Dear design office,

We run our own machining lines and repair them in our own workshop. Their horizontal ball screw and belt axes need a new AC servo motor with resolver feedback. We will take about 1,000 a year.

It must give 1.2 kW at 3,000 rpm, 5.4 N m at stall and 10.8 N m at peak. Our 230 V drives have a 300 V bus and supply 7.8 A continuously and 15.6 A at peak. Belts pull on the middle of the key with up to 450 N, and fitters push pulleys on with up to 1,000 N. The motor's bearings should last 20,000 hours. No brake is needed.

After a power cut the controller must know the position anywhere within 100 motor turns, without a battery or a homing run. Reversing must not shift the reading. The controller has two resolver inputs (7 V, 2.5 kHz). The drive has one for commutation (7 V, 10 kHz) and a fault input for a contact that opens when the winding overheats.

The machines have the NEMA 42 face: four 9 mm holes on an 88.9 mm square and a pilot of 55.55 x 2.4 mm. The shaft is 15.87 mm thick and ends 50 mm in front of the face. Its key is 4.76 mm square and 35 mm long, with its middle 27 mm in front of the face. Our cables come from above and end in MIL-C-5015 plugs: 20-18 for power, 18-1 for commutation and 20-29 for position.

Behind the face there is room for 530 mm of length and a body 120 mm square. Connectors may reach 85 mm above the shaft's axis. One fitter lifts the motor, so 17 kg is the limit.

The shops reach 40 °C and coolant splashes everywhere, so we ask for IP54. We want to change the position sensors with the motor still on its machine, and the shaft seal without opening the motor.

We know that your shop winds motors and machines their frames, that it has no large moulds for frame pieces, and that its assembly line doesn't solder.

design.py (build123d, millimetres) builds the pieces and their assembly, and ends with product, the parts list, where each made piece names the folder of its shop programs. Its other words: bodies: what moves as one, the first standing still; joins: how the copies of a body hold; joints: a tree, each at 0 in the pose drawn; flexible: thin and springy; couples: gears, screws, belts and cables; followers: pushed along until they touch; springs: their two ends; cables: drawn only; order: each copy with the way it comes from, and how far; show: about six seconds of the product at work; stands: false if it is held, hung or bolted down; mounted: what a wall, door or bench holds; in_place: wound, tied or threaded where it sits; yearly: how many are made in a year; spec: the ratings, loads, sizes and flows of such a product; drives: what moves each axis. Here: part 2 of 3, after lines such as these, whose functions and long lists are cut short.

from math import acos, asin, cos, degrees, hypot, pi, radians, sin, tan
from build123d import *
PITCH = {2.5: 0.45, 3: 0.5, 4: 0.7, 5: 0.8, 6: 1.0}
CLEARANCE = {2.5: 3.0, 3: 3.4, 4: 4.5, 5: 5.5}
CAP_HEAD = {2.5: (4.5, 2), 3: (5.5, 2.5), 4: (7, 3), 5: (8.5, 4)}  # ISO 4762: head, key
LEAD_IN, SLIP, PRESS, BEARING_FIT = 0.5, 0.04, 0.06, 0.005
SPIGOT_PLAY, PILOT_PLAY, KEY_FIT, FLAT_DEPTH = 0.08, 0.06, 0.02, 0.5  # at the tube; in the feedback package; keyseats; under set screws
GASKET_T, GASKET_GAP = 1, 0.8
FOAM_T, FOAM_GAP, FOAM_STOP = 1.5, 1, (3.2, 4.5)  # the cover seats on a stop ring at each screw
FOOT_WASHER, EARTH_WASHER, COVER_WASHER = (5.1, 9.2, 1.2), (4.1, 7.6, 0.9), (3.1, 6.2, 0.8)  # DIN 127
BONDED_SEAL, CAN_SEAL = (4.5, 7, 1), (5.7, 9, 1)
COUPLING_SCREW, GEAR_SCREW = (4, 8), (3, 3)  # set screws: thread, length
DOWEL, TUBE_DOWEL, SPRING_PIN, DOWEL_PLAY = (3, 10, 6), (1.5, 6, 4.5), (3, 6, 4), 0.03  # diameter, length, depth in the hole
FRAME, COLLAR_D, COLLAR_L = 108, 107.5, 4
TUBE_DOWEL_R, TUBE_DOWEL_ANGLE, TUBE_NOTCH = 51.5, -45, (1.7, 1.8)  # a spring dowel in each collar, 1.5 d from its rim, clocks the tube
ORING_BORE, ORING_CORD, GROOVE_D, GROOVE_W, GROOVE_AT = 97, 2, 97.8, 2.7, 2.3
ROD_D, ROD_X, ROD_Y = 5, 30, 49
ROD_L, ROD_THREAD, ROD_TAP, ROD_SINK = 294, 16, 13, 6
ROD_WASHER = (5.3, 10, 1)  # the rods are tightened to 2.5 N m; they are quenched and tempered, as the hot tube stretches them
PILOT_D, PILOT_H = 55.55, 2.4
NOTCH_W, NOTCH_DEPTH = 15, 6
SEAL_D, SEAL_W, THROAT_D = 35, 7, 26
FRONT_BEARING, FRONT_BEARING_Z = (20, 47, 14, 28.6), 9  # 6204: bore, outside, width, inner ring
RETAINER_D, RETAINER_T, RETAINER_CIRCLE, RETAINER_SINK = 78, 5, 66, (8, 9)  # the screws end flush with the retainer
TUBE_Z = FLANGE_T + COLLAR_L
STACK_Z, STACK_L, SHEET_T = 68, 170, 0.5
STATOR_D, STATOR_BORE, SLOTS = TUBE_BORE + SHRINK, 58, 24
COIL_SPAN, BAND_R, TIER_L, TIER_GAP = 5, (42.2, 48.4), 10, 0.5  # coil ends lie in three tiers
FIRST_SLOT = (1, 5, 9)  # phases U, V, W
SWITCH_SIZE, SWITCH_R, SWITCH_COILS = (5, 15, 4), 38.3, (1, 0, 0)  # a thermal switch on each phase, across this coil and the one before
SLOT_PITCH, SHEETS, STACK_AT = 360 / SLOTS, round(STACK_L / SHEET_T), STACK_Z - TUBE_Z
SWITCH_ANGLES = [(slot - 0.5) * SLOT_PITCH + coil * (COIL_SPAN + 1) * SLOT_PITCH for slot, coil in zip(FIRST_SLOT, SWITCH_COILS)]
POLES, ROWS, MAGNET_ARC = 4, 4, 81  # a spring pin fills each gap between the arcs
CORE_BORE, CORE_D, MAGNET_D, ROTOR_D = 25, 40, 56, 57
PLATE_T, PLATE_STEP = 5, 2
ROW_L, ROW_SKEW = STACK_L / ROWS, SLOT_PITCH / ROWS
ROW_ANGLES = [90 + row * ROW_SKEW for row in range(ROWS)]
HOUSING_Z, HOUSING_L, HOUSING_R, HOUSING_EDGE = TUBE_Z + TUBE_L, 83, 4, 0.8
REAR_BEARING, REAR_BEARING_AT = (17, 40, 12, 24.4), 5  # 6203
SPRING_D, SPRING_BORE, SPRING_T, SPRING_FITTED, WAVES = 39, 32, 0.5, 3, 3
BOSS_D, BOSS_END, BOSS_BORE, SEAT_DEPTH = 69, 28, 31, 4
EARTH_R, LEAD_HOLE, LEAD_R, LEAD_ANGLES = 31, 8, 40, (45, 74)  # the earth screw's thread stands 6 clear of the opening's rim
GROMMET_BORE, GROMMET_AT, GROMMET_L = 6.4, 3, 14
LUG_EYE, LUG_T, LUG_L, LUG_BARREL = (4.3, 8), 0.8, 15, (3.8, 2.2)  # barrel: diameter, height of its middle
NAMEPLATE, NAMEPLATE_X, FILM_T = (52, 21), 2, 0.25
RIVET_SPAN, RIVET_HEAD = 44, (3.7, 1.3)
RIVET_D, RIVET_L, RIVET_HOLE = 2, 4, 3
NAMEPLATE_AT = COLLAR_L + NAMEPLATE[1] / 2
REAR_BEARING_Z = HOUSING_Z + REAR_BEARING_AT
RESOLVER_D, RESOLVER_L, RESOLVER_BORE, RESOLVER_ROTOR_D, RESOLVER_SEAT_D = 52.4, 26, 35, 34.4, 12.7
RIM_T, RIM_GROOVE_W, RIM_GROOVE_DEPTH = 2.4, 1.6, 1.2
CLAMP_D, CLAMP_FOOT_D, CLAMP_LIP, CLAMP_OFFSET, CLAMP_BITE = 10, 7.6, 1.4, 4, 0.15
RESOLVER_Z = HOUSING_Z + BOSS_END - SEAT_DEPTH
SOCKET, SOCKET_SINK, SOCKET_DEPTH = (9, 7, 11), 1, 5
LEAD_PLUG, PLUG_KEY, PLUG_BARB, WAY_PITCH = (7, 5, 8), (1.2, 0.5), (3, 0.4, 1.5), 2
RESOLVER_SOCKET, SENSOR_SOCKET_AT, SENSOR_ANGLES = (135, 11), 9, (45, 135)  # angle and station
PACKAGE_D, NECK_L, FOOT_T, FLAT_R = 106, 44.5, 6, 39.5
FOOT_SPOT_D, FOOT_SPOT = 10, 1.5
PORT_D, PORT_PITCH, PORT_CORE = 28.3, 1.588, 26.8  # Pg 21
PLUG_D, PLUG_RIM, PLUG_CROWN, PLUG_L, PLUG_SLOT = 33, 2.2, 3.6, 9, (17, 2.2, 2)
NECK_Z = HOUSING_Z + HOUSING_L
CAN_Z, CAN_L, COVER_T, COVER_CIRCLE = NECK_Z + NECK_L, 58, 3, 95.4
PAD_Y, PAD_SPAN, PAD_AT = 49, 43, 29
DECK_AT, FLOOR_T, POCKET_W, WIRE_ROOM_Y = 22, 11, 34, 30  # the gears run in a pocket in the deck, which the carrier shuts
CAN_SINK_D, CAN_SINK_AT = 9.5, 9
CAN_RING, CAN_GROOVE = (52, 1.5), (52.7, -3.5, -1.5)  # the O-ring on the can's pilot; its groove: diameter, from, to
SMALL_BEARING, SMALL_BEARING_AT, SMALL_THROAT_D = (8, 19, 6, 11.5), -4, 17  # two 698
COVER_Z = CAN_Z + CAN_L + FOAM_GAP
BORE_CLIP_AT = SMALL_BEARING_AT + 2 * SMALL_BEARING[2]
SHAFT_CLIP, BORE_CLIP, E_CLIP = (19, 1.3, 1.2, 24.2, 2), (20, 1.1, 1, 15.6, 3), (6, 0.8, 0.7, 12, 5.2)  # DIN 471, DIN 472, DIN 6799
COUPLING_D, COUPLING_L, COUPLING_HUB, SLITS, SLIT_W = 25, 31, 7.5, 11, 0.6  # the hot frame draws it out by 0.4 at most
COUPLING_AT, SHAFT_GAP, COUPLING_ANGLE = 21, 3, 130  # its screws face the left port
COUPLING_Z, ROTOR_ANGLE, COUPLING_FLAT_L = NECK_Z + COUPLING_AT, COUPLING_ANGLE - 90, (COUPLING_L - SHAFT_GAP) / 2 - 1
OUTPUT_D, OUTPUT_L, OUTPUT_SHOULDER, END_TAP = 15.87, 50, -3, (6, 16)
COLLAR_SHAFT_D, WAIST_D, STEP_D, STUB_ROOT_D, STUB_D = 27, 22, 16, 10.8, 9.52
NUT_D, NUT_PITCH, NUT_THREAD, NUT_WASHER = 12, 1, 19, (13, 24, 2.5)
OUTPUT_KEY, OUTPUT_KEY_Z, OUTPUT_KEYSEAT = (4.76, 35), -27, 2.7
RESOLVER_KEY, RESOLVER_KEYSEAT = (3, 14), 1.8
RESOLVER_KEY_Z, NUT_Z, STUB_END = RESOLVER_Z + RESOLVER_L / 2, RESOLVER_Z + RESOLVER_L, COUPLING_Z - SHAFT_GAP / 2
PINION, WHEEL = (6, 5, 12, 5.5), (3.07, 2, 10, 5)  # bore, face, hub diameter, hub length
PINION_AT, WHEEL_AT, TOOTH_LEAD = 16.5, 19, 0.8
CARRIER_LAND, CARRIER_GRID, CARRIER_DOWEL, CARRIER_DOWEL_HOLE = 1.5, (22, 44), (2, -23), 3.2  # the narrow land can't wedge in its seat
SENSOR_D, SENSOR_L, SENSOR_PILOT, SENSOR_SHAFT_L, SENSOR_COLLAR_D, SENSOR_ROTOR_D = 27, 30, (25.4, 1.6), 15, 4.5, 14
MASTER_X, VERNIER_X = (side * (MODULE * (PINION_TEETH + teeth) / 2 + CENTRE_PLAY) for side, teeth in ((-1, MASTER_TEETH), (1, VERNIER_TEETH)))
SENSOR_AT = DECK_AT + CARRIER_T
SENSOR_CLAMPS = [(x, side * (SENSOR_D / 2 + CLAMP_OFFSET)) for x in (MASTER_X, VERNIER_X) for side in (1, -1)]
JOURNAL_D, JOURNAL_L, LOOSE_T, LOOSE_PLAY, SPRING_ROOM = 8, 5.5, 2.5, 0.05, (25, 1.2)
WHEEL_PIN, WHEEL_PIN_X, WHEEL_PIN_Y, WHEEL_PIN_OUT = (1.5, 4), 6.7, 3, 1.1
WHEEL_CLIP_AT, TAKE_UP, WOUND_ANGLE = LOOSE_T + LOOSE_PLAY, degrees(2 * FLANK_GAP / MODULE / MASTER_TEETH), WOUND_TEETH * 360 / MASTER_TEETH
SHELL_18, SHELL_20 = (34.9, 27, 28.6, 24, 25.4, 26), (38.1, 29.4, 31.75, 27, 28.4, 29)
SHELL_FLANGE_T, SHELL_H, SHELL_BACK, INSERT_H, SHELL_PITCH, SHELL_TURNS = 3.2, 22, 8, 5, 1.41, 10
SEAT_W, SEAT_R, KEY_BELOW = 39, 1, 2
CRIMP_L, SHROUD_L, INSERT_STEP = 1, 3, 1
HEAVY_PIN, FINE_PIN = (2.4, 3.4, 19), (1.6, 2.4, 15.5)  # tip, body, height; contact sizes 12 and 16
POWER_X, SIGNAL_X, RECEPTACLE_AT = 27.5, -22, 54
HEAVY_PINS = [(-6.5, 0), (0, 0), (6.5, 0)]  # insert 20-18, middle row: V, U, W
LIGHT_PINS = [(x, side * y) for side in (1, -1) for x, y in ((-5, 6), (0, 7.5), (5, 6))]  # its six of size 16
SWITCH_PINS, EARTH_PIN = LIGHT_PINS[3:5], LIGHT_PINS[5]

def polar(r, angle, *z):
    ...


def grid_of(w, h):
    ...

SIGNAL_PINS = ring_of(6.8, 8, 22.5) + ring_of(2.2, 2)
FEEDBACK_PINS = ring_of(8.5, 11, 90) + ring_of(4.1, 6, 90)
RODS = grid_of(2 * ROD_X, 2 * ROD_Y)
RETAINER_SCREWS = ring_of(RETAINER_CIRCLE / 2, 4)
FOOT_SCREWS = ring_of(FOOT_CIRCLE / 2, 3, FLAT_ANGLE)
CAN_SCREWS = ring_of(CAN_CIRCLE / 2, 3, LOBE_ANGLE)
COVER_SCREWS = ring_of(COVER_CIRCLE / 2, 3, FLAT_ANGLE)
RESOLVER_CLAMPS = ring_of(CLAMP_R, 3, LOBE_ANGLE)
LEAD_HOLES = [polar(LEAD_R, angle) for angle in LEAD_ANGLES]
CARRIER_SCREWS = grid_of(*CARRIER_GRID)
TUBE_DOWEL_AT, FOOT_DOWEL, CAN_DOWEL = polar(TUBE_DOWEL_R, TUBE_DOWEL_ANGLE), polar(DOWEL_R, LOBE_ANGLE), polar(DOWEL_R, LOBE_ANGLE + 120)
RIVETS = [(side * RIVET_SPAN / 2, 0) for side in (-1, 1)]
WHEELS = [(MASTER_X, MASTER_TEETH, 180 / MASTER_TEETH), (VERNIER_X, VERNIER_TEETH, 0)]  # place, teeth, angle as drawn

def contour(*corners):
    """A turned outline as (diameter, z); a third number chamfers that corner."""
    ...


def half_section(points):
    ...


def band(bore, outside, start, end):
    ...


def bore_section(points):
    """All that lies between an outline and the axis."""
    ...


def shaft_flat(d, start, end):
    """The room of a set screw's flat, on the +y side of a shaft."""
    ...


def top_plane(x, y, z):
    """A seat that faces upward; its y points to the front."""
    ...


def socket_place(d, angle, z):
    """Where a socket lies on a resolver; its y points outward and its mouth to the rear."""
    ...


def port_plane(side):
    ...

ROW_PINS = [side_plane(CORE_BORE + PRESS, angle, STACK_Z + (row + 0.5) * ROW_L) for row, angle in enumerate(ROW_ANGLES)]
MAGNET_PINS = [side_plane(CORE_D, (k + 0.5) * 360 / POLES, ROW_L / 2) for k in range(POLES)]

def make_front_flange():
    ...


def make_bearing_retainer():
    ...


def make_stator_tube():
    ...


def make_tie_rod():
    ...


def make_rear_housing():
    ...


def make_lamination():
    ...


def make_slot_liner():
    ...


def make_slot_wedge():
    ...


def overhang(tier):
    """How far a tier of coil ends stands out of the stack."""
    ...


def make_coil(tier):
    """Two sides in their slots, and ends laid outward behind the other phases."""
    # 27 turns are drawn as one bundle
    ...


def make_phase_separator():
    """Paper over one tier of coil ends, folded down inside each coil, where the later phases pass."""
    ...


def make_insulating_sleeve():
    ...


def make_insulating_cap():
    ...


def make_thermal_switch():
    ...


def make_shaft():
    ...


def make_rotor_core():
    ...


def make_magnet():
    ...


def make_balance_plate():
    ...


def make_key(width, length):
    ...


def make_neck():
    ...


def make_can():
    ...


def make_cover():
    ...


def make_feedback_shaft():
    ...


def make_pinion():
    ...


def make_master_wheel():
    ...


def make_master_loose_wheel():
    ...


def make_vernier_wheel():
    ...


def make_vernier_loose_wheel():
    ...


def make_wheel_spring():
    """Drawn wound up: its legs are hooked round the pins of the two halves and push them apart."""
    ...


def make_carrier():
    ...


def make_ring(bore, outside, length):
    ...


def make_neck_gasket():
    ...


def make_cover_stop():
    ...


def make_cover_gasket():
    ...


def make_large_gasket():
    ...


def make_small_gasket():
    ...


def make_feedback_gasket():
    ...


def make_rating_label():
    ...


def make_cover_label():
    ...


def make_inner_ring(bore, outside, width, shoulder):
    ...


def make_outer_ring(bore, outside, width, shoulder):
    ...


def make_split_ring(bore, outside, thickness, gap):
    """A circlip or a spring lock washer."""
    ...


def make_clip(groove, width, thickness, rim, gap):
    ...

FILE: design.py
def make_wave_spring():
    rise = (SPRING_FITTED - SPRING_T) / 2
    rims = [Edge.make_spline([Vector(polar(d / 2, a, rise + rise * cos(radians(WAVES * a)))) for a in range(0, 360, 10)], periodic=True) for d in (SPRING_BORE, SPRING_D)]
    with BuildPart() as spring:
        add(Solid.extrude(Face.make_surface_from_curves(*rims), (0, 0, SPRING_T)))
    return spring.part


def make_shaft_seal():
    shaft = FRONT_BEARING[0]
    with BuildPart() as seal:
        revolve(half_section(contour((shaft + 1, 0), (SEAL_D, 0), (SEAL_D, SEAL_W, LEAD_IN), (SEAL_D - 3, SEAL_W), (SEAL_D - 3, 1.5),
                                     (shaft + 4, 1.5), (shaft + 4, SEAL_W - 1), (shaft + 1, SEAL_W - 1), (shaft, SEAL_W - 2), (shaft, SEAL_W - 2.5))))
    return seal.part


def make_o_ring(bore, cord):
    with BuildPart() as ring:
        Torus((bore + cord) / 2, cord / 2)
    return ring.part


def make_dowel(d, length):
    with BuildPart() as dowel:
        revolve(half_section(contour((0, 0), (d, 0, 0.1 * d), (d, length, 0.1 * d), (0, length))))
    return dowel.part


def make_spring_pin(d, length):
    with BuildPart() as pin:  # drawn as fitted, closed up by an eighth
        revolve(half_section(contour((0.6 * d, 0), (d, 0, 0.1 * d), (d, length, 0.1 * d), (0.6 * d, length))))
        Box(d, 0.05 * d, length, align=(Align.MIN, Align.CENTER, Align.MIN), mode=Mode.SUBTRACT)
    return pin.part


def make_label_rivet():
    head_d, head_h = RIVET_HEAD
    with BuildPart() as rivet:
        with BuildSketch(Plane.XZ):
            with BuildLine():
                Polyline((0, head_h), (0, -RIVET_L), (RIVET_D / 2 - 0.2, -RIVET_L), (RIVET_D / 2, LEAD_IN - RIVET_L), (RIVET_D / 2, 0), (head_d / 2, 0))
                TangentArc((0, head_h), (head_d / 2, 0), tangent=(1, 0))
            make_face()
        revolve()
    return rivet.part


def plug_outline(play=0):
    with BuildSketch() as outline:
        Rectangle(LEAD_PLUG[0] + play, LEAD_PLUG[1] + play)
        with Locations((LEAD_PLUG[0] / 2, WAY_PITCH / 2)):
            Rectangle(2 * PLUG_KEY[1] + play, PLUG_KEY[0] + play)
    return outline.sketch


def make_resolver_socket():
    floor, (barb_w, _, barb_l) = SOCKET[2] - SOCKET_DEPTH, PLUG_BARB
    with BuildPart() as socket:
        Box(*SOCKET, align=(Align.CENTER, Align.CENTER, Align.MIN))
        with BuildSketch(Plane.XY.offset(floor)):
            add(plug_outline(2 * SLIP))
        extrude(amount=SOCKET_DEPTH, mode=Mode.SUBTRACT)
        with Locations((0, 0, floor)):  # the latch's window
            Box(barb_w + 0.2, SOCKET[1], 2 * barb_l + SLIP, align=(Align.CENTER, Align.MIN, Align.MIN), mode=Mode.SUBTRACT)
    return socket.part


def make_resolver_plug():
    top, (barb_w, barb_h, barb_l) = LEAD_PLUG[1] / 2, PLUG_BARB
    with BuildPart() as plug:
        extrude(plug_outline(), LEAD_PLUG[2])
        with BuildSketch(Plane.YZ):
            Polygon((top, barb_l), (top + barb_h, 2 * barb_l), (top, 2 * barb_l), align=None)
        extrude(amount=barb_w / 2, both=True)
    return plug.part


def make_resolver_stator():
    groove = SEAT_DEPTH + RIM_T
    with BuildPart() as stator:
        revolve(half_section(contour((RESOLVER_BORE, 0), (RESOLVER_D - 0.03, 0, LEAD_IN), (RESOLVER_D - 0.03, RESOLVER_L, LEAD_IN), (RESOLVER_BORE, RESOLVER_L))))
        revolve(band(RESOLVER_D - 2 * RIM_GROOVE_DEPTH, RESOLVER_D, groove, groove + RIM_GROOVE_W), mode=Mode.SUBTRACT)
        with Locations(socket_place(RESOLVER_D, *RESOLVER_SOCKET)):
            Box(*SOCKET, align=(Align.CENTER, Align.CENTER, Align.MIN), mode=Mode.SUBTRACT)
    return stator.part


def make_resolver_rotor():
    with BuildPart() as rotor:
        revolve(half_section(contour((RESOLVER_SEAT_D, 0, LEAD_IN), (RESOLVER_ROTOR_D, 0), (RESOLVER_ROTOR_D, RESOLVER_L), (RESOLVER_SEAT_D, RESOLVER_L))))
        Box(RESOLVER_KEY[0], RESOLVER_SEAT_D / 2 + 1.4, RESOLVER_L, align=(Align.CENTER, Align.MIN, Align.MIN), mode=Mode.SUBTRACT)
    return rotor.part


def make_clamp():
    with BuildPart() as clamp:
        revolve(band(3.2, CLAMP_FOOT_D, CLAMP_BITE, RIM_T))  # the foot is short, so that the lip always bears
        revolve(band(3.2, CLAMP_D, RIM_T, RIM_T + CLAMP_LIP))
    return clamp.part


def make_sensor_case():
    pilot_d, pilot_h = SENSOR_PILOT
    with BuildPart() as case:
        revolve(half_section(contour((0, -pilot_h), (pilot_d - 0.02, -pilot_h, 0.3), (pilot_d - 0.02, 0), (SENSOR_D, 0), (SENSOR_D, SENSOR_L, LEAD_IN), (0, SENSOR_L))))
        revolve(band(SENSOR_D - 2 * RIM_GROOVE_DEPTH, SENSOR_D, RIM_T, RIM_T + RIM_GROOVE_W), mode=Mode.SUBTRACT)
        revolve(band(0, SENSOR_COLLAR_D + SLIP, -pilot_h, SENSOR_L - 1), mode=Mode.SUBTRACT)
        revolve(band(0, SENSOR_ROTOR_D + 0.6, 4 - SLIP, SENSOR_L - 5 + SLIP), mode=Mode.SUBTRACT)
        with Locations(socket_place(SENSOR_D, 0, SENSOR_SOCKET_AT)):
            Box(*SOCKET, align=(Align.CENTER, Align.CENTER, Align.MIN), mode=Mode.SUBTRACT)
    return case.part


def make_sensor_shaft():
    with BuildPart() as shaft:
        revolve(band(0, WHEEL[0] - 0.02, -SENSOR_SHAFT_L, 0))
        add(shaft_flat(WHEEL[0], -SENSOR_SHAFT_L, WHEEL[3] - SENSOR_SHAFT_L), mode=Mode.SUBTRACT)
        revolve(band(0, SENSOR_COLLAR_D, WHEEL_AT + JOURNAL_L - SENSOR_AT, SENSOR_L - 2))
        revolve(band(0, SENSOR_ROTOR_D, 4, SENSOR_L - 5))
    return shaft.part


COUPLING_SCREWS = [side * (COUPLING_L - COUPLING_HUB) / 2 for side in (-1, 1)]


def make_coupling():
    step = (COUPLING_L - 2 * COUPLING_HUB) / SLITS
    with BuildPart() as coupling:
        Cylinder(COUPLING_D / 2, COUPLING_L)
        revolve(bore_section(contour((COUPLING_D, -COUPLING_L / 2), (STUB_D + 0.01, -COUPLING_L / 2, 0.3), (STUB_D + 0.01, 0), (SMALL_BEARING[0], 0),
                                     (SMALL_BEARING[0], COUPLING_L / 2, 0.3), (COUPLING_D, COUPLING_L / 2))), mode=Mode.SUBTRACT)
        Cylinder(STUB_D / 2 + 0.5, COUPLING_L - 2 * COUPLING_HUB, mode=Mode.SUBTRACT)
        for k in range(SLITS):
            with Locations(Location((0, 0, (k - (SLITS - 1) / 2) * step), (0, 0, 90 * k))):
                with GridLocations(COUPLING_D + 2, 0, 2, 1):
                    Box(COUPLING_D, COUPLING_D + 2, SLIT_W, mode=Mode.SUBTRACT)
        with BuildSketch(Plane.YZ):
            with Locations([(0, z) for z in COUPLING_SCREWS]):
                Circle(COUPLING_SCREW[0] / 2)
        extrude(amount=COUPLING_D, mode=Mode.SUBTRACT)
    return coupling.part


def make_port_plug():
    with BuildPart() as plug:
        with BuildSketch(Plane.XZ):
            with BuildLine():
                Polyline((0, PLUG_CROWN), (0, 0), (PORT_D / 2 - 3, 0), (PORT_D / 2 - 3, -PLUG_L), (PORT_D / 2, -PLUG_L), (PORT_D / 2, 0), (PLUG_D / 2, 0), (PLUG_D / 2, PLUG_RIM))
                TangentArc((0, PLUG_CROWN), (PLUG_D / 2, PLUG_RIM), tangent=(1, 0))
            make_face()
        revolve()
        with BuildSketch(Plane.XY.offset(PLUG_CROWN - PLUG_SLOT[2])):
            SlotOverall(*PLUG_SLOT[:2])
        extrude(amount=PLUG_CROWN, mode=Mode.SUBTRACT)
    return plug.part


def make_receptacle(shell):
    flange, screws, thread, mouth, barrel, _ = shell
    root = thread - 1.1 * SHELL_PITCH
    crests = [(root if k % 2 == 0 else thread, SHELL_H - 1 - k * SHELL_PITCH / 2) for k in range(2 * SHELL_TURNS + 1)]  # the UNEF thread as rings
    with BuildPart() as receptacle:
        with BuildSketch():
            RectangleRounded(flange, flange, (flange - screws) / 2)
            with GridLocations(screws, screws, 2, 2):
                Circle(CLEARANCE[2.5] / 2, mode=Mode.SUBTRACT)
        extrude(amount=SHELL_FLANGE_T)
        revolve(bore_section([(root, SHELL_H), *crests, (root, 0), (barrel, 0), (barrel, -SHELL_BACK)]))
        fillet(receptacle.edges().filter_by(GeomType.CIRCLE).filter_by_position(Axis.Z, SHELL_FLANGE_T - 0.1, SHELL_FLANGE_T + 0.1).sort_by(SortBy.RADIUS)[-1], 1)
        with BuildSketch(Plane.XY.offset(INSERT_H)):  # the mouth, with its key toward the front
            Circle(mouth / 2)
            with Locations((0, mouth / 2)):
                Rectangle(2, 3, mode=Mode.SUBTRACT)
        extrude(amount=SHELL_H, mode=Mode.SUBTRACT)
        revolve(band(0, mouth, SHELL_H - KEY_BELOW, SHELL_H), mode=Mode.SUBTRACT)
        revolve(band(0, mouth - 2 * INSERT_STEP, -SHELL_BACK, INSERT_H), mode=Mode.SUBTRACT)
    return receptacle.part


def make_insert(shell, fine, heavy=()):
    """The neoprene insulator of a receptacle; it grips the contacts and covers their crimps."""
    with BuildPart() as insert:
        revolve(band(0, shell[3] - 2 * INSERT_STEP, -SHELL_BACK - CRIMP_L - SHROUD_L, INSERT_H))
        for places, (_, body, _) in ((fine, FINE_PIN), (heavy, HEAVY_PIN)):
            if places:
                with Locations(places):
                    Hole((body - SLIP) / 2)
    return insert.part


def make_contact(tip, body, height):
    with BuildPart() as contact:
        revolve(bore_section([(tip, height), (tip, INSERT_H), (body, INSERT_H), (body, -SHELL_BACK - CRIMP_L)]))
        fillet(contact.edges().sort_by(Axis.Z)[-1], 0.4 * tip)
    return contact.part


def make_earth_lug():
    with BuildPart() as lug:
        with BuildSketch():
            Circle(LUG_EYE[1] / 2)
            Rectangle(LUG_EYE[1] / 2, LUG_L, align=(Align.CENTER, Align.MIN))
            Circle(LUG_EYE[0] / 2, mode=Mode.SUBTRACT)
        extrude(amount=LUG_T)
        with BuildSketch(top_plane(0, LUG_L, LUG_BARREL[1])):
            Circle(LUG_BARREL[0] / 2)
        extrude(amount=-LUG_L / 2)
    return lug.part


def make_cap_screw(d, length):
    head, key = CAP_HEAD[d]
    with BuildPart() as screw:
        revolve(half_section(contour((0, -length), (d, -length, 0.12 * d), (d, 0), (head, 0), (head, d, 0.1 * d), (0, d))))
        with BuildSketch(Plane.XY.offset(d)):
            RegularPolygon(key / 2, 6, major_radius=False)
        extrude(amount=-0.55 * d, mode=Mode.SUBTRACT)
    return screw.part


def make_pan_screw(d, length):
    with BuildPart() as screw:
        revolve(half_section(contour((0, -length), (d, -length, 0.12 * d), (d, 0), (2 * d, 0), (2 * d, 0.8 * d), (0, 0.8 * d))))
        fillet(screw.edges().sort_by(Axis.Z)[-1], 0.45 * d)
        with BuildSketch(Plane.XY.offset(0.8 * d)):
            Rectangle(d, 0.25 * d)
            Rectangle(0.25 * d, d)
        extrude(amount=-0.5 * d, mode=Mode.SUBTRACT)
    return screw.part


def make_set_screw(d, length):
    with BuildPart() as screw:
        revolve(half_section(contour((0, -length), (d, -length, 0.12 * d), (d, 0), (0, 0))))
        with BuildSketch():
            RegularPolygon(d / 4, 6, major_radius=False)
        extrude(amount=-0.39 * length, mode=Mode.SUBTRACT)
    return screw.part


def make_nut(d, across_flats, height, insert=0):
    with BuildPart() as nut:
        with BuildSketch():
            RegularPolygon(across_flats / 2, 6, major_radius=False)
        extrude(amount=height)
        corner = 1.2 * across_flats
        revolve(half_section(contour((d, 0), (corner, 0, 0.09 * across_flats), (corner, height, 0.09 * across_flats), (d, height))), mode=Mode.INTERSECT)
        if insert:
            revolve(half_section([(d, height), (0.94 * across_flats, height), (0.8 * across_flats, height + insert), (d, height + insert)]))
    return nut.part


# ---------------------------------------------------------------- assembly

MOTOR = Plane((0, 0, FRAME / 2), x_dir=(1, 0, 0), z_dir=(0, -1, 0))  # it lies on its flange and rear housing
POWER_SEAT = top_plane(POWER_X, FRAME / 2 + GASKET_GAP, HOUSING_Z + RECEPTACLE_AT)
SIGNAL_SEAT = top_plane(SIGNAL_X, FRAME / 2 + GASKET_GAP, HOUSING_Z + RECEPTACLE_AT)
FEEDBACK_SEAT = top_plane(0, PAD_Y + GASKET_GAP, CAN_Z + PAD_AT)
STACK_MIDDLE, STACK_END = STACK_Z + STACK_L / 2, STACK_Z + STACK_L
SOCKETS = [Pos(Z=RESOLVER_Z) * socket_place(RESOLVER_D, *RESOLVER_SOCKET),
           *[Pos(x, 0, CAN_Z + SENSOR_AT) * socket_place(SENSOR_D, angle, SENSOR_SOCKET_AT) for x, angle in zip((MASTER_X, VERNIER_X), SENSOR_ANGLES)]]


def at(z, x=0, y=0):
    return MOTOR.location * Pos(x, y, z)


if __name__ == "__main__":
    over, upward, outward = Rot(Y=180), Rot(X=-90), Rot(Y=90)
    squeeze = (GASKET_T + GASKET_GAP) / 2
    power, signal, feedback = (MOTOR.location * seat.location for seat in (POWER_SEAT, SIGNAL_SEAT, FEEDBACK_SEAT))
    coupling_place = at(COUPLING_Z) * Rot(Z=COUPLING_ANGLE)
    pinion_place = at(CAN_Z + PINION_AT)
    rotor_place = at(0) * Rot(Z=ROTOR_ANGLE)
    row_places = [rotor_place * Pos(Z=STACK_Z + row * ROW_L) * Rot(Z=angle) for row, angle in enumerate(ROW_ANGLES)]
    wheel_places = [at(CAN_Z + WHEEL_AT, x) * Rot(Z=angle) for x, _, angle in WHEELS]
    fast_places, loose_places = ([place * Rot(Z=side * TAKE_UP) for place in wheel_places] for side in (-1, 1))
    label_place = at(HOUSING_Z + NAMEPLATE_AT, NAMEPLATE_X, FRAME / 2) * upward
    coil_places = [[at(STACK_MIDDLE) * Rot(Z=(slot + COIL_SPAN / 2) * SLOT_PITCH + k * 360 / POLES) for k in range(POLES)] for slot in FIRST_SLOT]
    clamp_places = [at(HOUSING_Z + BOSS_END, *p) for p in RESOLVER_CLAMPS] + [at(CAN_Z + SENSOR_AT, *p) for p in SENSOR_CLAMPS]

    lamination, liner, wedge = make_lamination(), make_slot_liner(), make_slot_wedge()
    coil_u, coil_v, coil_w = (make_coil(tier) for tier in range(3))
    core, magnet, plate = make_rotor_core(), make_magnet(), make_balance_plate()
    rod, rod_washer, o_ring = make_tie_rod(), make_ring(*ROD_WASHER), make_o_ring(ORING_BORE, ORING_CORD)
    dowel, tube_dowel, wheel_pin, spring_pin = make_dowel(*DOWEL[:2]), make_spring_pin(*TUBE_DOWEL[:2]), make_spring_pin(*WHEEL_PIN), make_spring_pin(*SPRING_PIN[:2])
    small_inner, small_outer = make_inner_ring(*SMALL_BEARING), make_outer_ring(*SMALL_BEARING)
    sensor_case, sensor_shaft, clamp = make_sensor_case(), make_sensor_shaft(), make_clamp()
    socket, lead_plug, wheel_spring, e_clip = make_resolver_socket(), make_resolver_plug(), make_wheel_spring(), make_clip(*E_CLIP)
    plug, large_gasket, heavy_pin, fine_pin = make_port_plug(), make_large_gasket(), make_contact(*HEAVY_PIN), make_contact(*FINE_PIN)
    foot_washer, cover_washer = make_split_ring(*FOOT_WASHER, 0.5), make_split_ring(*COVER_WASHER, 0.4)
    retainer_screw, carrier_screw, foot_screw, can_screw = make_cap_screw(4, 20), make_cap_screw(4, 12), make_cap_screw(5, 16), make_cap_screw(5, 20)
    clamp_screw, cover_screw, socket_screw, pan_screw = make_cap_screw(3, 8), make_cap_screw(3, 10), make_cap_screw(2.5, 8), make_pan_screw(2.5, 8)
    coupling_screw, gear_screw = make_set_screw(*COUPLING_SCREW), make_set_screw(*GEAR_SCREW)
    separator, switch, cover_stop, rivet, can_seal = make_phase_separator(), make_thermal_switch(), make_cover_stop(), make_label_rivet(), make_ring(*CAN_SEAL)
    bonded_seal, plug_seal, grommet = make_ring(*BONDED_SEAL), make_ring(PORT_D, PLUG_D, GASKET_T), make_ring(GROMMET_BORE, LEAD_HOLE - SLIP, GROMMET_L)

    assembly = Compound(children=[
        at(0) * make_front_flange(),  # Front flange-1
        at(FRONT_BEARING_Z + FRONT_BEARING[2]) * make_bearing_retainer(),  # Bearing retainer-1
        *[at(RETAINER_SINK[1], *p) * over * bonded_seal for p in RETAINER_SCREWS],  # Bonded washer
        *[at(RETAINER_SINK[1] - BONDED_SEAL[2], *p) * over * retainer_screw for p in RETAINER_SCREWS],  # Retainer screw
        at(-PILOT_H) * make_shaft_seal(),  # Shaft seal-1
        at(TUBE_Z) * Rot(Z=TUBE_DOWEL_ANGLE) * make_stator_tube(),  # Stator tube-1
        *[at(z, *TUBE_DOWEL_AT) * end * Pos(Z=-TUBE_DOWEL[2]) * tube_dowel for z, end in ((TUBE_Z, Rot()), (HOUSING_Z, over))],  # Tube dowel
        *[at(z + way * (GROOVE_AT + GROOVE_W / 2)) * o_ring for z, way in ((TUBE_Z, 1), (HOUSING_Z, -1))],  # O-ring
        at(HOUSING_Z) * make_rear_housing(),  # Rear housing-1
        *[at(NOTCH_DEPTH - ROD_WASHER[2], *p) * rod for p in RODS],  # Tie rod
        *[at(NOTCH_DEPTH - ROD_WASHER[2], *p) * rod_washer for p in RODS],  # Tie rod washer

        *[at(STACK_Z + k * SHEET_T) * lamination for k in range(SHEETS)],  # Lamination
        *[at(STACK_MIDDLE) * Rot(Z=k * SLOT_PITCH) * liner for k in range(SLOTS)],  # Slot liner
        *[at(STACK_MIDDLE) * Rot(Z=k * SLOT_PITCH) * wedge for k in range(SLOTS)],  # Slot wedge
        *[place * coil_u for place in coil_places[0]],  # Stator coil U
        *[place * coil_v for place in coil_places[1]],  # Stator coil V
        *[place * coil_w for place in coil_places[2]],  # Stator coil W
        *[coil_places[tier][0] * end * Pos(Z=STACK_L / 2 + overhang(tier)) * separator for tier in range(2) for end in (over, Rot())],  # Phase separator
        at(STACK_Z) * over * make_insulating_cap(),  # Insulating cap-1
        at(STACK_END) * make_insulating_sleeve(),  # Insulating sleeve-1
        *[at(HOUSING_Z + GROMMET_AT, *p) * grommet for p in LEAD_HOLES],  # Lead grommet
        *[at(STACK_END + overhang(tier)) * Rot(Z=angle) * Pos(SWITCH_R, 0) * switch for tier, angle in enumerate(SWITCH_ANGLES)],  # Thermal switch

        rotor_place * make_shaft(),  # Shaft-1
        *[place * core for place in row_places],  # Rotor core
        *[rotor_place * seat.offset(-SPRING_PIN[2]).location * spring_pin for seat in ROW_PINS],  # Rotor pin
        *[place * seat.offset(-SPRING_PIN[2]).location * spring_pin for place in row_places for seat in MAGNET_PINS],  # Rotor pin
        *[place * Rot(Z=k * 360 / POLES) * magnet for place in row_places for k in range(POLES)],  # Rotor magnet
        at(STACK_Z) * over * plate,  # Balance plate-1
        at(STACK_END) * plate,  # Balance plate-2
        at(STACK_Z - PLATE_STEP) * make_ring(MAGNET_D, ROTOR_D, STACK_L + 2 * PLATE_STEP),  # Rotor wrap-1
        rotor_place * Pos(0, OUTPUT_D / 2 - OUTPUT_KEYSEAT, OUTPUT_KEY_Z) * upward * make_key(*OUTPUT_KEY),  # Output key-1
        at(FRONT_BEARING_Z) * make_inner_ring(*FRONT_BEARING),  # Front bearing inner-1
        at(FRONT_BEARING_Z) * make_outer_ring(*FRONT_BEARING),  # Front bearing outer-1
        at(FRONT_BEARING_Z - SHAFT_CLIP[2]) * make_clip(*SHAFT_CLIP),  # Shaft circlip-1

        at(REAR_BEARING_Z) * make_inner_ring(*REAR_BEARING),  # Rear bearing inner-1
        at(REAR_BEARING_Z) * make_outer_ring(*REAR_BEARING),  # Rear bearing outer-1
        at(REAR_BEARING_Z + REAR_BEARING[2]) * make_wave_spring(),  # Wave spring-1

        at(RESOLVER_Z) * make_resolver_stator(),  # Resolver stator-1
        rotor_place * Pos(Z=RESOLVER_Z) * make_resolver_rotor(),  # Resolver rotor-1
        rotor_place * Pos(0, RESOLVER_SEAT_D / 2 - RESOLVER_KEYSEAT, RESOLVER_KEY_Z) * upward * make_key(*RESOLVER_KEY),  # Resolver key-1
        at(NUT_Z) * make_ring(*NUT_WASHER),  # Resolver washer-1
        at(NUT_Z + NUT_WASHER[2]) * make_nut(NUT_D, 18, 10.8, 3.6),  # Resolver nut-1
        *[place * clamp for place in clamp_places],  # Synchro clamp
        *[place * Pos(Z=RIM_T + CLAMP_LIP) * clamp_screw for place in clamp_places],  # Clamp screw
        *[at(0) * place * socket for place in SOCKETS],  # Resolver socket
        *[at(0) * place * Pos(Z=SOCKET[2] - SOCKET_DEPTH) * lead_plug for place in SOCKETS],  # Resolver plug
        at(HOUSING_Z + BOSS_END, EARTH_R) * make_earth_lug(),  # Earth lug-1
        at(HOUSING_Z + BOSS_END + LUG_T, EARTH_R) * make_split_ring(*EARTH_WASHER, 0.4),  # Earth lock washer-1
        at(HOUSING_Z + BOSS_END + LUG_T + EARTH_WASHER[2], EARTH_R) * make_cap_screw(4, 8),  # Earth screw-1

        power * make_receptacle(SHELL_20),  # Power receptacle-1
        signal * make_receptacle(SHELL_18),  # Commutation receptacle-1
        feedback * make_receptacle(SHELL_20),  # Feedback receptacle-1
        power * make_insert(SHELL_20, LIGHT_PINS, HEAVY_PINS),  # Power insulator-1
        signal * make_insert(SHELL_18, SIGNAL_PINS),  # Commutation insulator-1
        feedback * make_insert(SHELL_20, FEEDBACK_PINS),  # Feedback insulator-1
        *[power * Pos(*p) * heavy_pin for p in HEAVY_PINS],  # Power contact
        *[seat * Pos(*p) * fine_pin for seat, pins in ((power, LIGHT_PINS), (signal, SIGNAL_PINS), (feedback, FEEDBACK_PINS)) for p in pins],  # Signal contact
        power * Pos(Z=-squeeze) * make_large_gasket(),  # Large gasket-1
        signal * Pos(Z=-squeeze) * make_small_gasket(),  # Small gasket-1
        feedback * Pos(Z=-squeeze) * make_feedback_gasket(),  # Feedback gasket-1
        *[seat * Pos(*p, SHELL_FLANGE_T) * pan_screw for seat, w in ((power, SHELL_20[1]), (signal, SHELL_18[1])) for p in grid_of(w, w)],  # Receptacle pan screw
        *[feedback * Pos(*p, SHELL_FLANGE_T) * socket_screw for p in grid_of(SHELL_20[1], SHELL_20[1])],  # Receptacle cap screw
        label_place * make_rating_label(),  # Rating label-1
        *[label_place * Pos(*p, FILM_T) * rivet for p in RIVETS],  # Label rivet

        coupling_place * make_coupling(),  # Coupling-1
        *[coupling_place * Pos(d / 2 - FLAT_DEPTH + COUPLING_SCREW[1], 0, z) * outward * coupling_screw for d, z in zip((STUB_D, SMALL_BEARING[0]), COUPLING_SCREWS)],  # Coupling screw
        at(NECK_Z - squeeze) * make_neck_gasket(),  # Neck gasket-1
        at(NECK_Z) * make_neck(),  # Neck-1
        *[at(z - DOWEL[2], *p) * dowel for z, p in ((NECK_Z, FOOT_DOWEL), (CAN_Z, CAN_DOWEL), (CAN_Z + DECK_AT, CARRIER_DOWEL))],  # Dowel
        *[at(NECK_Z + FOOT_T - FOOT_SPOT, *p) * foot_washer for p in FOOT_SCREWS],  # Neck lock washer
        *[at(NECK_Z + FOOT_T - FOOT_SPOT + FOOT_WASHER[2], *p) * foot_screw for p in FOOT_SCREWS],  # Neck screw
        *[at(NECK_Z) * port_plane(side).offset(GASKET_GAP - squeeze).location * plug_seal for side in (-1, 1)],  # Plug gasket
        *[at(NECK_Z) * port_plane(side).offset(GASKET_GAP).location * Rot(Z=-10) * plug for side in (-1, 1)],  # Port plug

        at(CAN_Z + sum(CAN_GROOVE[1:]) / 2) * make_o_ring(*CAN_RING),  # Can O-ring-1
        at(CAN_Z) * make_can(),  # Can-1
        *[at(CAN_Z + CAN_SINK_AT, *p) * can_seal for p in CAN_SCREWS],  # Can bonded washer
        *[at(CAN_Z + CAN_SINK_AT + CAN_SEAL[2], *p) * can_screw for p in CAN_SCREWS],  # Can screw
        at(CAN_Z) * make_feedback_shaft(),  # Feedback shaft-1
        *[at(CAN_Z + SMALL_BEARING_AT + k * SMALL_BEARING[2]) * small_inner for k in range(2)],  # Feedback bearing inner
        *[at(CAN_Z + SMALL_BEARING_AT + k * SMALL_BEARING[2]) * small_outer for k in range(2)],  # Feedback bearing outer
        at(CAN_Z + SMALL_BEARING_AT - E_CLIP[2]) * e_clip,  # E-clip-1
        at(CAN_Z + BORE_CLIP_AT) * make_clip(*BORE_CLIP),  # Bore circlip-1
        pinion_place * make_pinion(),  # Pinion-1
        pinion_place * Pos(0, PINION[0] / 2 - FLAT_DEPTH + GEAR_SCREW[1], PINION[1] + PINION[3] / 2) * upward * gear_screw,  # Gear screw-1
        fast_places[0] * make_master_wheel(),  # Master wheel-1
        fast_places[1] * make_vernier_wheel(),  # Vernier wheel-1
        loose_places[0] * make_master_loose_wheel(),  # Master loose wheel-1
        loose_places[1] * make_vernier_loose_wheel(),  # Vernier loose wheel-1
        *[place * Pos(WHEEL_PIN_X, -WHEEL_PIN_Y, WHEEL_PIN_OUT - WHEEL_PIN[1]) * wheel_pin for place in fast_places],  # Wheel pin
        *[place * Pos(WHEEL_PIN_X, WHEEL_PIN_Y, SPRING_ROOM[1] - WHEEL_PIN_OUT) * wheel_pin for place in loose_places],  # Wheel pin
        *[place * Pos(Z=SPRING_ROOM[1] / 2) * wheel_spring for place in wheel_places],  # Wheel spring
        *[place * Pos(Z=WHEEL_CLIP_AT) * e_clip for place in wheel_places],  # E-clip
        *[place * Pos(0, WHEEL[0] / 2 - FLAT_DEPTH + GEAR_SCREW[1], -WHEEL[1] - WHEEL[3] / 2) * upward * gear_screw for place in fast_places],  # Gear screw
        at(CAN_Z + DECK_AT) * make_carrier(),  # Carrier-1
        *[at(CAN_Z + SENSOR_AT, *p) * carrier_screw for p in CARRIER_SCREWS],  # Carrier screw
        *[at(CAN_Z + SENSOR_AT, x) * Rot(Z=angle) * sensor_case for x, angle in zip((MASTER_X, VERNIER_X), SENSOR_ANGLES)],  # Position resolver
        *[place * Pos(Z=SENSOR_AT - WHEEL_AT) * sensor_shaft for place in fast_places],  # Position resolver shaft
        at(COVER_Z - (FOAM_T + FOAM_GAP) / 2) * make_cover_gasket(),  # Cover gasket-1
        *[at(CAN_Z + CAN_L, *p) * cover_stop for p in COVER_SCREWS],  # Cover stop
        at(COVER_Z) * make_cover(),  # Cover-1
        *[at(COVER_Z + COVER_T, *p) * cover_washer for p in COVER_SCREWS],  # Cover lock washer
        *[at(COVER_Z + COVER_T + COVER_WASHER[2], *p) * cover_screw for p in COVER_SCREWS],  # Cover screw
        at(COVER_Z + COVER_T) * make_cover_label(),  # Cover label-1
    ])


# ---------------------------------------------------------------- wiring

REARWARD, FORWARD, UP, DOWN = (0, 0, 1), (0, 0, -1), (0, 1, 0), (0, -1, 0)
POWER_WIRE, LINK_WIRE, SWITCH_WIRE, SIGNAL_WIRE = 1.9, 1.5, 1.3, 0.9  # ETFE covered
LINE_SLOTS, LINK_LEVELS, BEND_ANGLE = (1, 5, -3), (13, 10, 7), 15
INNER_R, TAIL_R, STAR_R, OUTER_R = 31, 33.5, 36, 41
SERIES_LINKS = ((5, 11, INNER_R), (6, 12, STAR_R), (17, 23, INNER_R))  # from slot, to slot, radius
LOOP_X, LOOP_STEP, LOOP_Y, LOOP_R = 30, 2.8, 12, 7  # the service loop of the power receptacle's leads
COIL_END = STACK_END + overhang(2)
RESOLVER_COLOURS = ("white", "orange", "red", "black", "yellow", "blue")  # R1, R2, S1, S3, S2, S4


def point(p):
    return list(MOTOR.from_local_coords(Vector(p)))


def way(v):
    return list((MOTOR.from_local_coords(Vector(v)) - MOTOR.origin).normalized())


def wire(d, colour, *stations):
    return {"d": d, "finish": f"{colour} plastic", "through": [["frame", point(p), way(v)] for p, v in stations]}


def crimp(seat, pin):
    """Into the back of a receptacle, and on to the contact."""
    return [(seat.from_local_coords((*pin, -SHELL_BACK - CRIMP_L - depth)), UP) for depth in (SHROUD_L, 0)]


def plug_way(socket, k):
    return (socket * Pos((k % 3 - 1) * WAY_PITCH, (k // 3 - 0.5) * WAY_PITCH, SOCKET[2] - SOCKET_DEPTH + LEAD_PLUG[2])).position


def switch_tail(tier, side, level=None):
    """A lead of a thermal switch, on the switch or risen to the level of the one on another tier."""
    return polar(SWITCH_R, SWITCH_ANGLES[tier] + side * SLOT_PITCH / 2, STACK_END + overhang(level or tier) + SWITCH_SIZE[2])


def service_loop(lane):
    x, z = LOOP_X + lane * LOOP_STEP, HOUSING_Z + RECEPTACLE_AT - LOOP_R + 3
    return [((x, LOOP_Y, z - LOOP_R), DOWN), ((x, LOOP_Y - LOOP_R, z), REARWARD), ((x, LOOP_Y, z + LOOP_R), UP)]


def coil_tail(tier, slot, rise=0):
    """From a coil side, straight back past the other coil ends."""
    return [(polar(TAIL_R, slot * SLOT_PITCH, STACK_END + z), REARWARD) for z in sorted({overhang(tier), overhang(2) + rise})]


def round_the_shaft(r, level, start, end):
    """Stations on an arc behind the coil ends, with room for a bend at each end."""
    turn = 1 if end > start else -1
    start, end = start + turn * BEND_ANGLE, end - turn * BEND_ANGLE
    return [(polar(r, a, COIL_END + level), polar(turn, a + 90, 0)) for a in (start, (start + end) / 2, end)]


def link(start, end, r, level):
    """A sleeved link between two coil sides, each given as (tier, slot)."""
    arc, rise = round_the_shaft(r, level, start[1] * SLOT_PITCH, end[1] * SLOT_PITCH), level - min(LINK_LEVELS)
    return wire(LINK_WIRE, "brown", *coil_tail(*start, rise), *arc, *[(p, FORWARD) for p, _ in coil_tail(*end, rise)[::-1]])


def through_wall(hole, offset):
    x, y = LEAD_HOLES[hole][0] + offset[0], LEAD_HOLES[hole][1] + offset[1]
    return [((x, y, HOUSING_Z + z), REARWARD) for z in (COLLAR_L + 2, BOSS_END)]


def wiring():
    wires = []
    for tier, (slot, colour, place, pin) in enumerate(zip(LINE_SLOTS, ("black", "red", "blue"), (-105, 135, 15), (1, 0, 2))):
        wires += [link((tier, slot + a), (tier, slot + b), r, LINK_LEVELS[tier]) for a, b, r in SERIES_LINKS]
        tail, passage = coil_tail(tier, slot), through_wall(0, polar(1.6, place))
        start, end = Vector(tail[-1][0]), Vector(passage[0][0])
        across = [((start + end) / 2, (end.X - start.X, end.Y - start.Y, 0))]
        if slot < 0:
            across = round_the_shaft(LEAD_R - 1, (end.Z - start.Z) / 2, slot * SLOT_PITCH, LEAD_ANGLES[0])
        wires.append(wire(POWER_WIRE, colour, *tail, *across, *passage, *service_loop(2 + pin), *crimp(POWER_SEAT, HEAVY_PINS[pin])))
    star = [(tier, slot + SLOTS - SLOTS // POLES) for tier, slot in enumerate(LINE_SLOTS)]
    wires += [link(star[0], star[1], STAR_R, LINK_LEVELS[1]), link(star[2], star[0], STAR_R, LINK_LEVELS[2])]

    for tier, side, lane in ((1, -1, 1), (2, 1, 0)):  # the switch on phase U lies in series between the other two
        start, end = Vector(switch_tail(0, side, tier)), Vector(switch_tail(tier, -side))
        arch = ((start + end) / 2 + Vector(0, 0, (end - start).length / 2), end - start)
        wires.append(wire(SWITCH_WIRE, "white", (switch_tail(0, side), REARWARD), (start, REARWARD), arch, (end, FORWARD)))
        across = round_the_shaft(OUTER_R, LINK_LEVELS[1] + 1, SWITCH_ANGLES[tier] + SLOT_PITCH / 2, LEAD_ANGLES[1]) if side > 0 else []
        over_resolver = ((LOOP_X - 9, LOOP_Y + 19 + 2 * lane, HOUSING_Z + BOSS_END + 12), (1, -1, 0.4))
        wires.append(wire(SWITCH_WIRE, "white", (switch_tail(tier, side), REARWARD), *across, *through_wall(1, (-side, 0)), over_resolver,
                          *service_loop(lane), *crimp(POWER_SEAT, SWITCH_PINS[lane])))

    lug_z = HOUSING_Z + BOSS_END + LUG_BARREL[1]
    wires.append(wire(POWER_WIRE, "green", ((EARTH_R, LUG_L, lug_z), UP), ((EARTH_R + 9, LUG_L + 7, lug_z + 5), (1, 0, 1)), *service_loop(5), *crimp(POWER_SEAT, EARTH_PIN)))

    for k, colour in enumerate(RESOLVER_COLOURS):
        wires.append(wire(SIGNAL_WIRE, colour, (plug_way(SOCKETS[0], k), REARWARD), *crimp(SIGNAL_SEAT, SIGNAL_PINS[(5, 6, 7, 4, 9, 8)[k]])))
        for socket, pins in zip(SOCKETS[1:], ((3, 12, 2, 4, 5, 13), (9, 16, 8, 15, 6, 7))):
            start, end = plug_way(socket, k), crimp(FEEDBACK_SEAT, FEEDBACK_PINS[pins[k]])
            x, _, z = end[0][0]
            under = Vector(x, WIRE_ROOM_Y - 3 + (z - CAN_Z - PAD_AT) / 2, start.Z - 4)
            turn = ((start + under) / 2 + Vector(0, 0, 8), (under.X - start.X, under.Y - start.Y, 0))
            wires.append(wire(SIGNAL_WIRE, colour, (start, REARWARD), turn, (under, FORWARD), *end))
    return wires


# ---------------------------------------------------------------- product

def copies(name, last, first=1):
    return [f"{name}-{k}" for k in range(first, last + 1)]


def put(names, side, travel):
    return {"put": [names] if isinstance(names, str) else names, "from": way(side), "travel": travel}


def made(folder, material, finish):
    return {"folder": folder, "material": material, "finish": finish}


def bought(name, material, finish, grams):
    return {"bought": name, "material": material, "finish": finish, "grams": grams}


def black_screw(name):
    return {"bought": name, "finish": "blackened steel"}


PAINT, OLIVE = "#38383b paint", "#5c5b45 paint"
WINDING = "enamelled copper wire 1.25 mm, class H, 27 turns wound into the slots: motor winding 230 V 7.8 A"
FRAMELESS = "frameless brushless resolver, size 21, 2 poles, 7 V 10 kHz"
HOUSED = "brushless resolver, size 11, servo mount, shaft with flat, 7 V 2.5 kHz"
PAPER = "aramid paper tape 0.25 mm, class H, wound round the coil ends"
RECEPTACLES = {"Power": copies("Power contact", 3) + copies("Signal contact", 6),
               "Commutation": copies("Signal contact", 16, 7), "Feedback": copies("Signal contact", 33, 17)}
MAGNETS = [(row * POLES + k + 1, f"Rotor core-{row + 1}", ROTOR_ANGLE + angle + k * 360 / POLES) for row, angle in enumerate(ROW_ANGLES) for k in range(POLES)]
SPLIT_WHEELS = [(1, "Master", "master"), (2, "Vernier", "vernier")]


def wheel_point(k, x, y):
    """A place on the spring in a split wheel."""
    centre, _, angle = WHEELS[k - 1]
    return point((Pos(centre, 0, CAN_Z + WHEEL_AT) * Rot(Z=angle) * Pos(x, y, SPRING_ROOM[1] / 2)).position)


product = {
    "name": "Brushless AC servo motor 1.2 kW with resolver feedback package",
    "yearly": 1000,
    "pieces": {
        "Front flange": made("front_flange", "aluminium A356", PAINT),
        "Bearing retainer": made("bearing_retainer", "structural steel S355", "zinc steel"),
        "Stator tube": made("stator_tube", "aluminium 6061-T6", PAINT),
        "Rear housing": {**made("rear_housing", "aluminium A356", PAINT),
                         "threads": [{"male": False, "d": ROD_D, "pitch": PITCH[ROD_D], "from": [*p, COLLAR_L], "to": [*p, COLLAR_L + ROD_TAP]} for p in RODS]},
        "Tie rod": {**made("tie_rod", "alloy steel 42CrMo4", "blackened steel"),
                    "threads": [{"male": True, "d": ROD_D, "pitch": PITCH[ROD_D], "from": [0, 0, ROD_L - ROD_THREAD], "to": [0, 0, ROD_L]}]},
        "Lamination": made("lamination", "electrical steel M400-50A", "steel"),
        "Shaft": made("shaft", "steel C45", "steel"),
        "Rotor core": made("rotor_core", "alloy steel 42CrMo4", "steel"),
        "Balance plate": made("balance_plate", "brass C360", "brass"),
        "Neck": made("neck", "aluminium A356", PAINT),
        "Can": made("can", "aluminium A356", PAINT),
        "Cover": made("cover", "aluminium 5052-H32", PAINT),
        "Feedback shaft": made("feedback_shaft", "stainless steel 303", "stainless steel"),
        "Pinion": made("pinion", "stainless steel 303", "stainless steel"),
        "Master wheel": made("master_wheel", "brass C360", "brass"),
        "Vernier wheel": made("vernier_wheel", "brass C360", "brass"),
        "Master loose wheel": made("master_loose_wheel", "brass C360", "brass"),
        "Vernier loose wheel": made("vernier_loose_wheel", "brass C360", "brass"),
        "Wheel spring": made("wheel_spring", "spring steel", "blackened steel"),
        "Carrier": made("carrier", "aluminium 6061-T6", "aluminium"),
        "Neck gasket": made("neck_gasket", "rubber FKM", "#4a4036 rubber"),
        "Cover stop": made("cover_stop", "stainless steel 303", "stainless steel"),
        "Cover gasket": made("cover_gasket", "foam", "#5a4032 rubber"),  # closed-cell nitrile sponge
        "Large gasket": made("large_gasket", "rubber NBR", "black rubber"),
        "Small gasket": made("small_gasket", "rubber NBR", "black rubber"),
        "Feedback gasket": made("feedback_gasket", "rubber NBR", "black rubber"),
        "Rating label": made("rating_label", "PET", "#d3c08c plastic"),
        "Cover label": made("cover_label", "PET", "#6c6e72 plastic"),
        # Only the wire and the tape are bought: the maker winds the coils, their insulation and the wrap
        "Stator coil U": bought(WINDING, "copper", "copper", 156),
        "Stator coil V": bought(WINDING, "copper", "copper", 168),
        "Stator coil W": bought(WINDING, "copper", "copper", 181),
        "Phase separator": bought(f"{PAPER} of one phase", "aramid paper", "#e6dcc0 plastic", 1.2),
        "Insulating cap": bought(f"{PAPER} at the front", "aramid paper", "#e6dcc0 plastic", 3.7),
        "Insulating sleeve": bought(f"{PAPER} at the rear", "aramid paper", "#e6dcc0 plastic", 3),
        "Slot liner": bought("formed aramid paper slot liner 0.25 mm", "aramid paper", "#e6dcc0 plastic", 1.3),
        "Slot wedge": bought("glass polyester slot wedge 1 mm", "glass polyester", "#c8a860 plastic", 1.8),
        "Thermal switch": bought("bimetal thermal switch, normally closed, 150 C, 250 V 2.5 A", "PPS", "white plastic", 2),
        "Rotor magnet": bought("ferrite arc magnet Y33H, 56 x 40 x 42.5, 81 degrees", "ferrite", "#2c2c2e plastic", 56),
        "Rotor wrap": bought("resin glass banding tape, wound on and cured", "glass epoxy", "#c9b87a plastic", 29),
        # All bearings are shielded (2Z) and filled for life with polyurea grease for 150 C; the 6204 and 6203 have C3 clearance
        "Front bearing inner": {"bought": "BEARING 6204"},
        "Front bearing outer": {"bought": "BEARING 6204"},
        "Rear bearing inner": {"bought": "BEARING 6203"},
        "Rear bearing outer": {"bought": "BEARING 6203"},
        "Feedback bearing inner": {"bought": "BEARING 698"},
        "Feedback bearing outer": {"bought": "BEARING 698"},
        "Wave spring": {**bought("wave spring washer 39 x 32 x 0.5, free height 4.5, 120 N at 3", "spring steel", "blackened steel", 1.5), "flexible": True},
        "Shaft circlip": bought("circlip DIN 471 20 x 1.2", "spring steel", "blackened steel", 1.5),
        "Bore circlip": bought("circlip DIN 472 19 x 1", "spring steel", "blackened steel", 0.6),
        "E-clip": {"bought": "DIN6799 6"},
        "Shaft seal": bought("radial shaft seal DIN 3760 20 x 35 x 7 FKM", "rubber FKM", "black rubber", 7),
        "O-ring": {"bought": "ORING 97x2", "material": "rubber FKM"},
        "Can O-ring": {"bought": "ORING 52x1.5", "material": "rubber NBR"},
        "Dowel": {"bought": "ISO2338 3x10"},
        "Tube dowel": bought("slotted spring pin ISO 8752 1.5 x 6", "stainless steel", "stainless steel", 0.06),
        "Wheel pin": bought("slotted spring pin ISO 8752 1.5 x 4", "stainless steel", "stainless steel", 0.04),
        "Rotor pin": bought("slotted spring pin ISO 8752 3 x 6", "stainless steel", "stainless steel", 0.2),
        "Label rivet": bought("round head grooved pin ISO 8746 2 x 4", "steel", "blackened steel", 0.2),
        "Resolver socket": bought("keyed socket, 2 x 3 ways at 2 mm, 150 C, sold on its resolver", "PA6", "white plastic", 0.7),
        "Resolver plug": bought("keyed latching plug, 2 x 3 ways at 2 mm, 150 C, with crimp contacts", "PA6", "white plastic", 0.5),
        "Output key": bought("parallel key 3/16 x 3/16 x 1 3/8 inch", "steel C45", "steel", 6),
        "Resolver key": bought("parallel key DIN 6885 A 3 x 3 x 14", "steel C45", "steel", 1),
        "Resolver stator": bought(FRAMELESS, "steel", "steel", 180),
        "Resolver rotor": bought(FRAMELESS, "steel", "steel", 90),
        "Position resolver": bought(HOUSED, "stainless steel", "stainless steel", 90),
        "Position resolver shaft": bought(HOUSED, "stainless steel", "stainless steel", 22),
        "Synchro clamp": bought("synchro mounting cleat 10 mm for M3", "stainless steel", "stainless steel", 1.4),
        "Coupling": {**bought("slit flexible coupling 25 x 31, bores 3/8 inch and 8 mm, for 0.5 mm axial and 0.15 mm radial offset", "aluminium", "aluminium", 29),
                     "threads": [{"male": False, "d": 4, "pitch": PITCH[4], "from": [COUPLING_D / 2, 0, z], "to": [3, 0, z]} for z in COUPLING_SCREWS]},
        "Port plug": {**bought("slotted blanking plug Pg 21", "PA6", "#3c3c3f plastic", 5),
                      "threads": [{"male": True, "d": PORT_D, "pitch": PORT_PITCH, "from": [0, 0, 0], "to": [0, 0, -PLUG_L]}]},
        "Power receptacle": bought("box receptacle connector MS3102 20-18P, 9 ways, crimp type, 500 V 23 A", "aluminium", OLIVE, 23),
        "Commutation receptacle": bought("box receptacle connector MS3102 18-1P, 10 ways, crimp type", "aluminium", OLIVE, 19),
        "Feedback receptacle": bought("box receptacle connector MS3102 20-29P, 17 ways, crimp type", "aluminium", OLIVE, 24),
        "Power insulator": bought("connector insulator 20-18, sold in its receptacle", "neoprene rubber", "black rubber", 9),
        "Commutation insulator": bought("connector insulator 18-1, sold in its receptacle", "neoprene rubber", "black rubber", 7),
        "Feedback insulator": bought("connector insulator 20-29, sold in its receptacle", "neoprene rubber", "black rubber", 8),
        "Power contact": bought("connector pin terminal, size 12, 23 A", "brass", "gold", 1.8),
        "Signal contact": bought("connector pin terminal, size 16, 13 A", "brass", "gold", 0.8),
        "Earth lug": bought("ring terminal M4 for 1.5 mm2", "copper", "tin", 1),
        "Resolver nut": {"bought": "ISO10511 M12x1"},
        "Resolver washer": {"bought": "ISO7089 M12"},
        "Tie rod washer": black_screw("ISO7089 M5"),
        "Retainer screw": black_screw("ISO4762 M4x20"),
        "Clamp screw": black_screw("ISO4762 M3x8"),
        "Earth screw": {"bought": "ISO4762 M4x8"},
        "Receptacle pan screw": black_screw("ISO7045 M2.5x8"),
        "Receptacle cap screw": black_screw("ISO4762 M2.5x8"),
        "Coupling screw": black_screw("ISO4026 M4x8"),
        "Gear screw": black_screw("ISO4026 M3x3"),
        "Neck screw": black_screw("ISO4762 M5x16"),
        "Can screw": black_screw("ISO4762 M5x20"),
        "Carrier screw": black_screw("ISO4762 M4x12"),
        "Cover screw": black_screw("ISO4762 M3x10"),
        "Neck lock washer": bought("lock washer DIN 127 B5", "spring steel", "blackened steel", 0.4),
        "Earth lock washer": bought("lock washer DIN 127 B4", "spring steel", "zinc steel", 0.2),
        "Bonded washer": bought("bonded sealing washer M4, 4.5 x 7 x 1", "steel", "zinc steel", 0.2),
        "Can bonded washer": bought("bonded sealing washer M5, 5.7 x 9 x 1", "steel", "zinc steel", 0.3),
        "Plug gasket": bought("flat sealing ring Pg 21, NBR", "rubber NBR", "black rubber", 0.3),
        "Lead grommet": bought("silicone grommet sleeve 8 x 6.4 x 14", "silicone", "#b0482c rubber", 0.3),
        "Cover lock washer": bought("lock washer DIN 127 B3", "spring steel", "blackened steel", 0.1),
    },
    "bodies": {
        "frame": ["Front flange-1", "Stator tube-1", "Rear housing-1", "Neck-1", "Can-1"],
        "rotor": ["Shaft-1", *copies("Rotor core", ROWS), *copies("Rotor magnet", ROWS * POLES), *copies("Balance plate", 2), "Rotor wrap-1", "Output key-1",
                  *copies("Rotor pin", ROWS + ROWS * POLES),
                  "Front bearing inner-1", "Shaft circlip-1", "Rear bearing inner-1", "Resolver rotor-1", "Resolver key-1", "Resolver washer-1", "Resolver nut-1",
                  "Coupling-1", *copies("Coupling screw", 2), "Feedback shaft-1", *copies("Feedback bearing inner", 2), "E-clip-1", "Pinion-1", "Gear screw-1"],
        **{body: [f"Position resolver shaft-{k}", f"{name} wheel-1", f"Gear screw-{k + 1}", f"Wheel pin-{k}", f"Wheel spring-{k}", f"E-clip-{k + 1}"] for k, name, body in SPLIT_WHEELS},
        **{f"{body} loose half": [f"{name} loose wheel-1", f"Wheel pin-{k + 2}"] for k, name, body in SPLIT_WHEELS},
    },
    "joins": [
        *[[f"Lamination-{k}", f"Lamination-{k + 1}", "glue"] for k in range(1, SHEETS)],
        *[[name, "Stator tube-1", "press"] for name in copies("Lamination", SHEETS)],  # the shrink fit centres, cools and earths the core
        *[[name, "Stator coil W-1", "glue"] for name in ("Insulating cap-1", "Insulating sleeve-1")],
        *[[f"Phase separator-{k + 1}", f"Stator coil {phase}-1", "glue"] for k, phase in enumerate("UUVV")],
        *[[name, "Rear housing-1", "glue"] for name in copies("Lead grommet", 2)],
        # Rods, set screws and all screws without a lock washer are set with thread locker, which isn't listed
        *[[name, "Lamination-1", "glue"] for name in copies("Slot liner", SLOTS)],  # varnish bonds liners, coils and wedges
        *[[f"Slot wedge-{k}", f"Slot liner-{k}", "glue"] for k in range(1, SLOTS + 1)],
        *[[f"Stator coil {phase}-{k + 1}", f"Slot liner-{(slot + k * SLOTS // POLES) % SLOTS + 1}", "glue"] for phase, slot in zip("UVW", FIRST_SLOT) for k in range(POLES)],
        *[[f"Thermal switch-{k + 1}", f"Stator coil {phase}-{SWITCH_COILS[k] + 1}", "glue"] for k, phase in enumerate("UVW")],
        # Cores and plates are shrunk on hot
        *[[name, "Shaft-1", "press"] for name in (*copies("Rotor core", ROWS), *copies("Balance plate", 2), "Front bearing inner-1", "Rear bearing inner-1", "Output key-1", "Resolver key-1")],
        *[[name, "Shaft-1", "press"] for name in copies("Rotor pin", ROWS)],
        *[[f"Rotor pin-{ROWS + k}", seat, "press"] for k, seat, _ in MAGNETS],
        *[[f"Rotor magnet-{k}", seat, "glue"] for k, seat, _ in MAGNETS],
        *[["Rotor wrap-1", name, "glue"] for name in copies("Rotor magnet", ROWS * POLES) + copies("Balance plate", 2)],
        ["Shaft seal-1", "Front flange-1", "press"],  # jacket and lip are drawn as fitted
        ["Shaft circlip-1", "Shaft-1", "snap"],
        ["Bore circlip-1", "Can-1", "snap"],
        *[[f"E-clip-{k + 1}", seat, "snap"] for k, seat in enumerate(("Feedback shaft-1", "Master wheel-1", "Vernier wheel-1"))],
        *[[name, "Feedback shaft-1", "press"] for name in copies("Feedback bearing inner", 2)],
        *[[f"{name} insulator-1", f"{name} receptacle-1", "glue"] for name in RECEPTACLES],
        *[[pin, f"{name} insulator-1", "press"] for name, pins in RECEPTACLES.items() for pin in pins],
        *[[f"Tube dowel-{k + 1}", seat, "press"] for k, seat in enumerate(("Front flange-1", "Rear housing-1"))],
        *[[f"Dowel-{k + 1}", seat, "press"] for k, seat in enumerate(("Rear housing-1", "Neck-1", "Can-1"))],
        *[[f"Wheel pin-{k}", f"{name} wheel-1", "press"] for k, name, _ in SPLIT_WHEELS],
        *[[f"Wheel pin-{k + 2}", f"{name} loose wheel-1", "press"] for k, name, _ in SPLIT_WHEELS],
        *[[f"Resolver socket-{k + 1}", seat, "glue"] for k, seat in enumerate(("Resolver stator-1", *copies("Position resolver", 2)))],
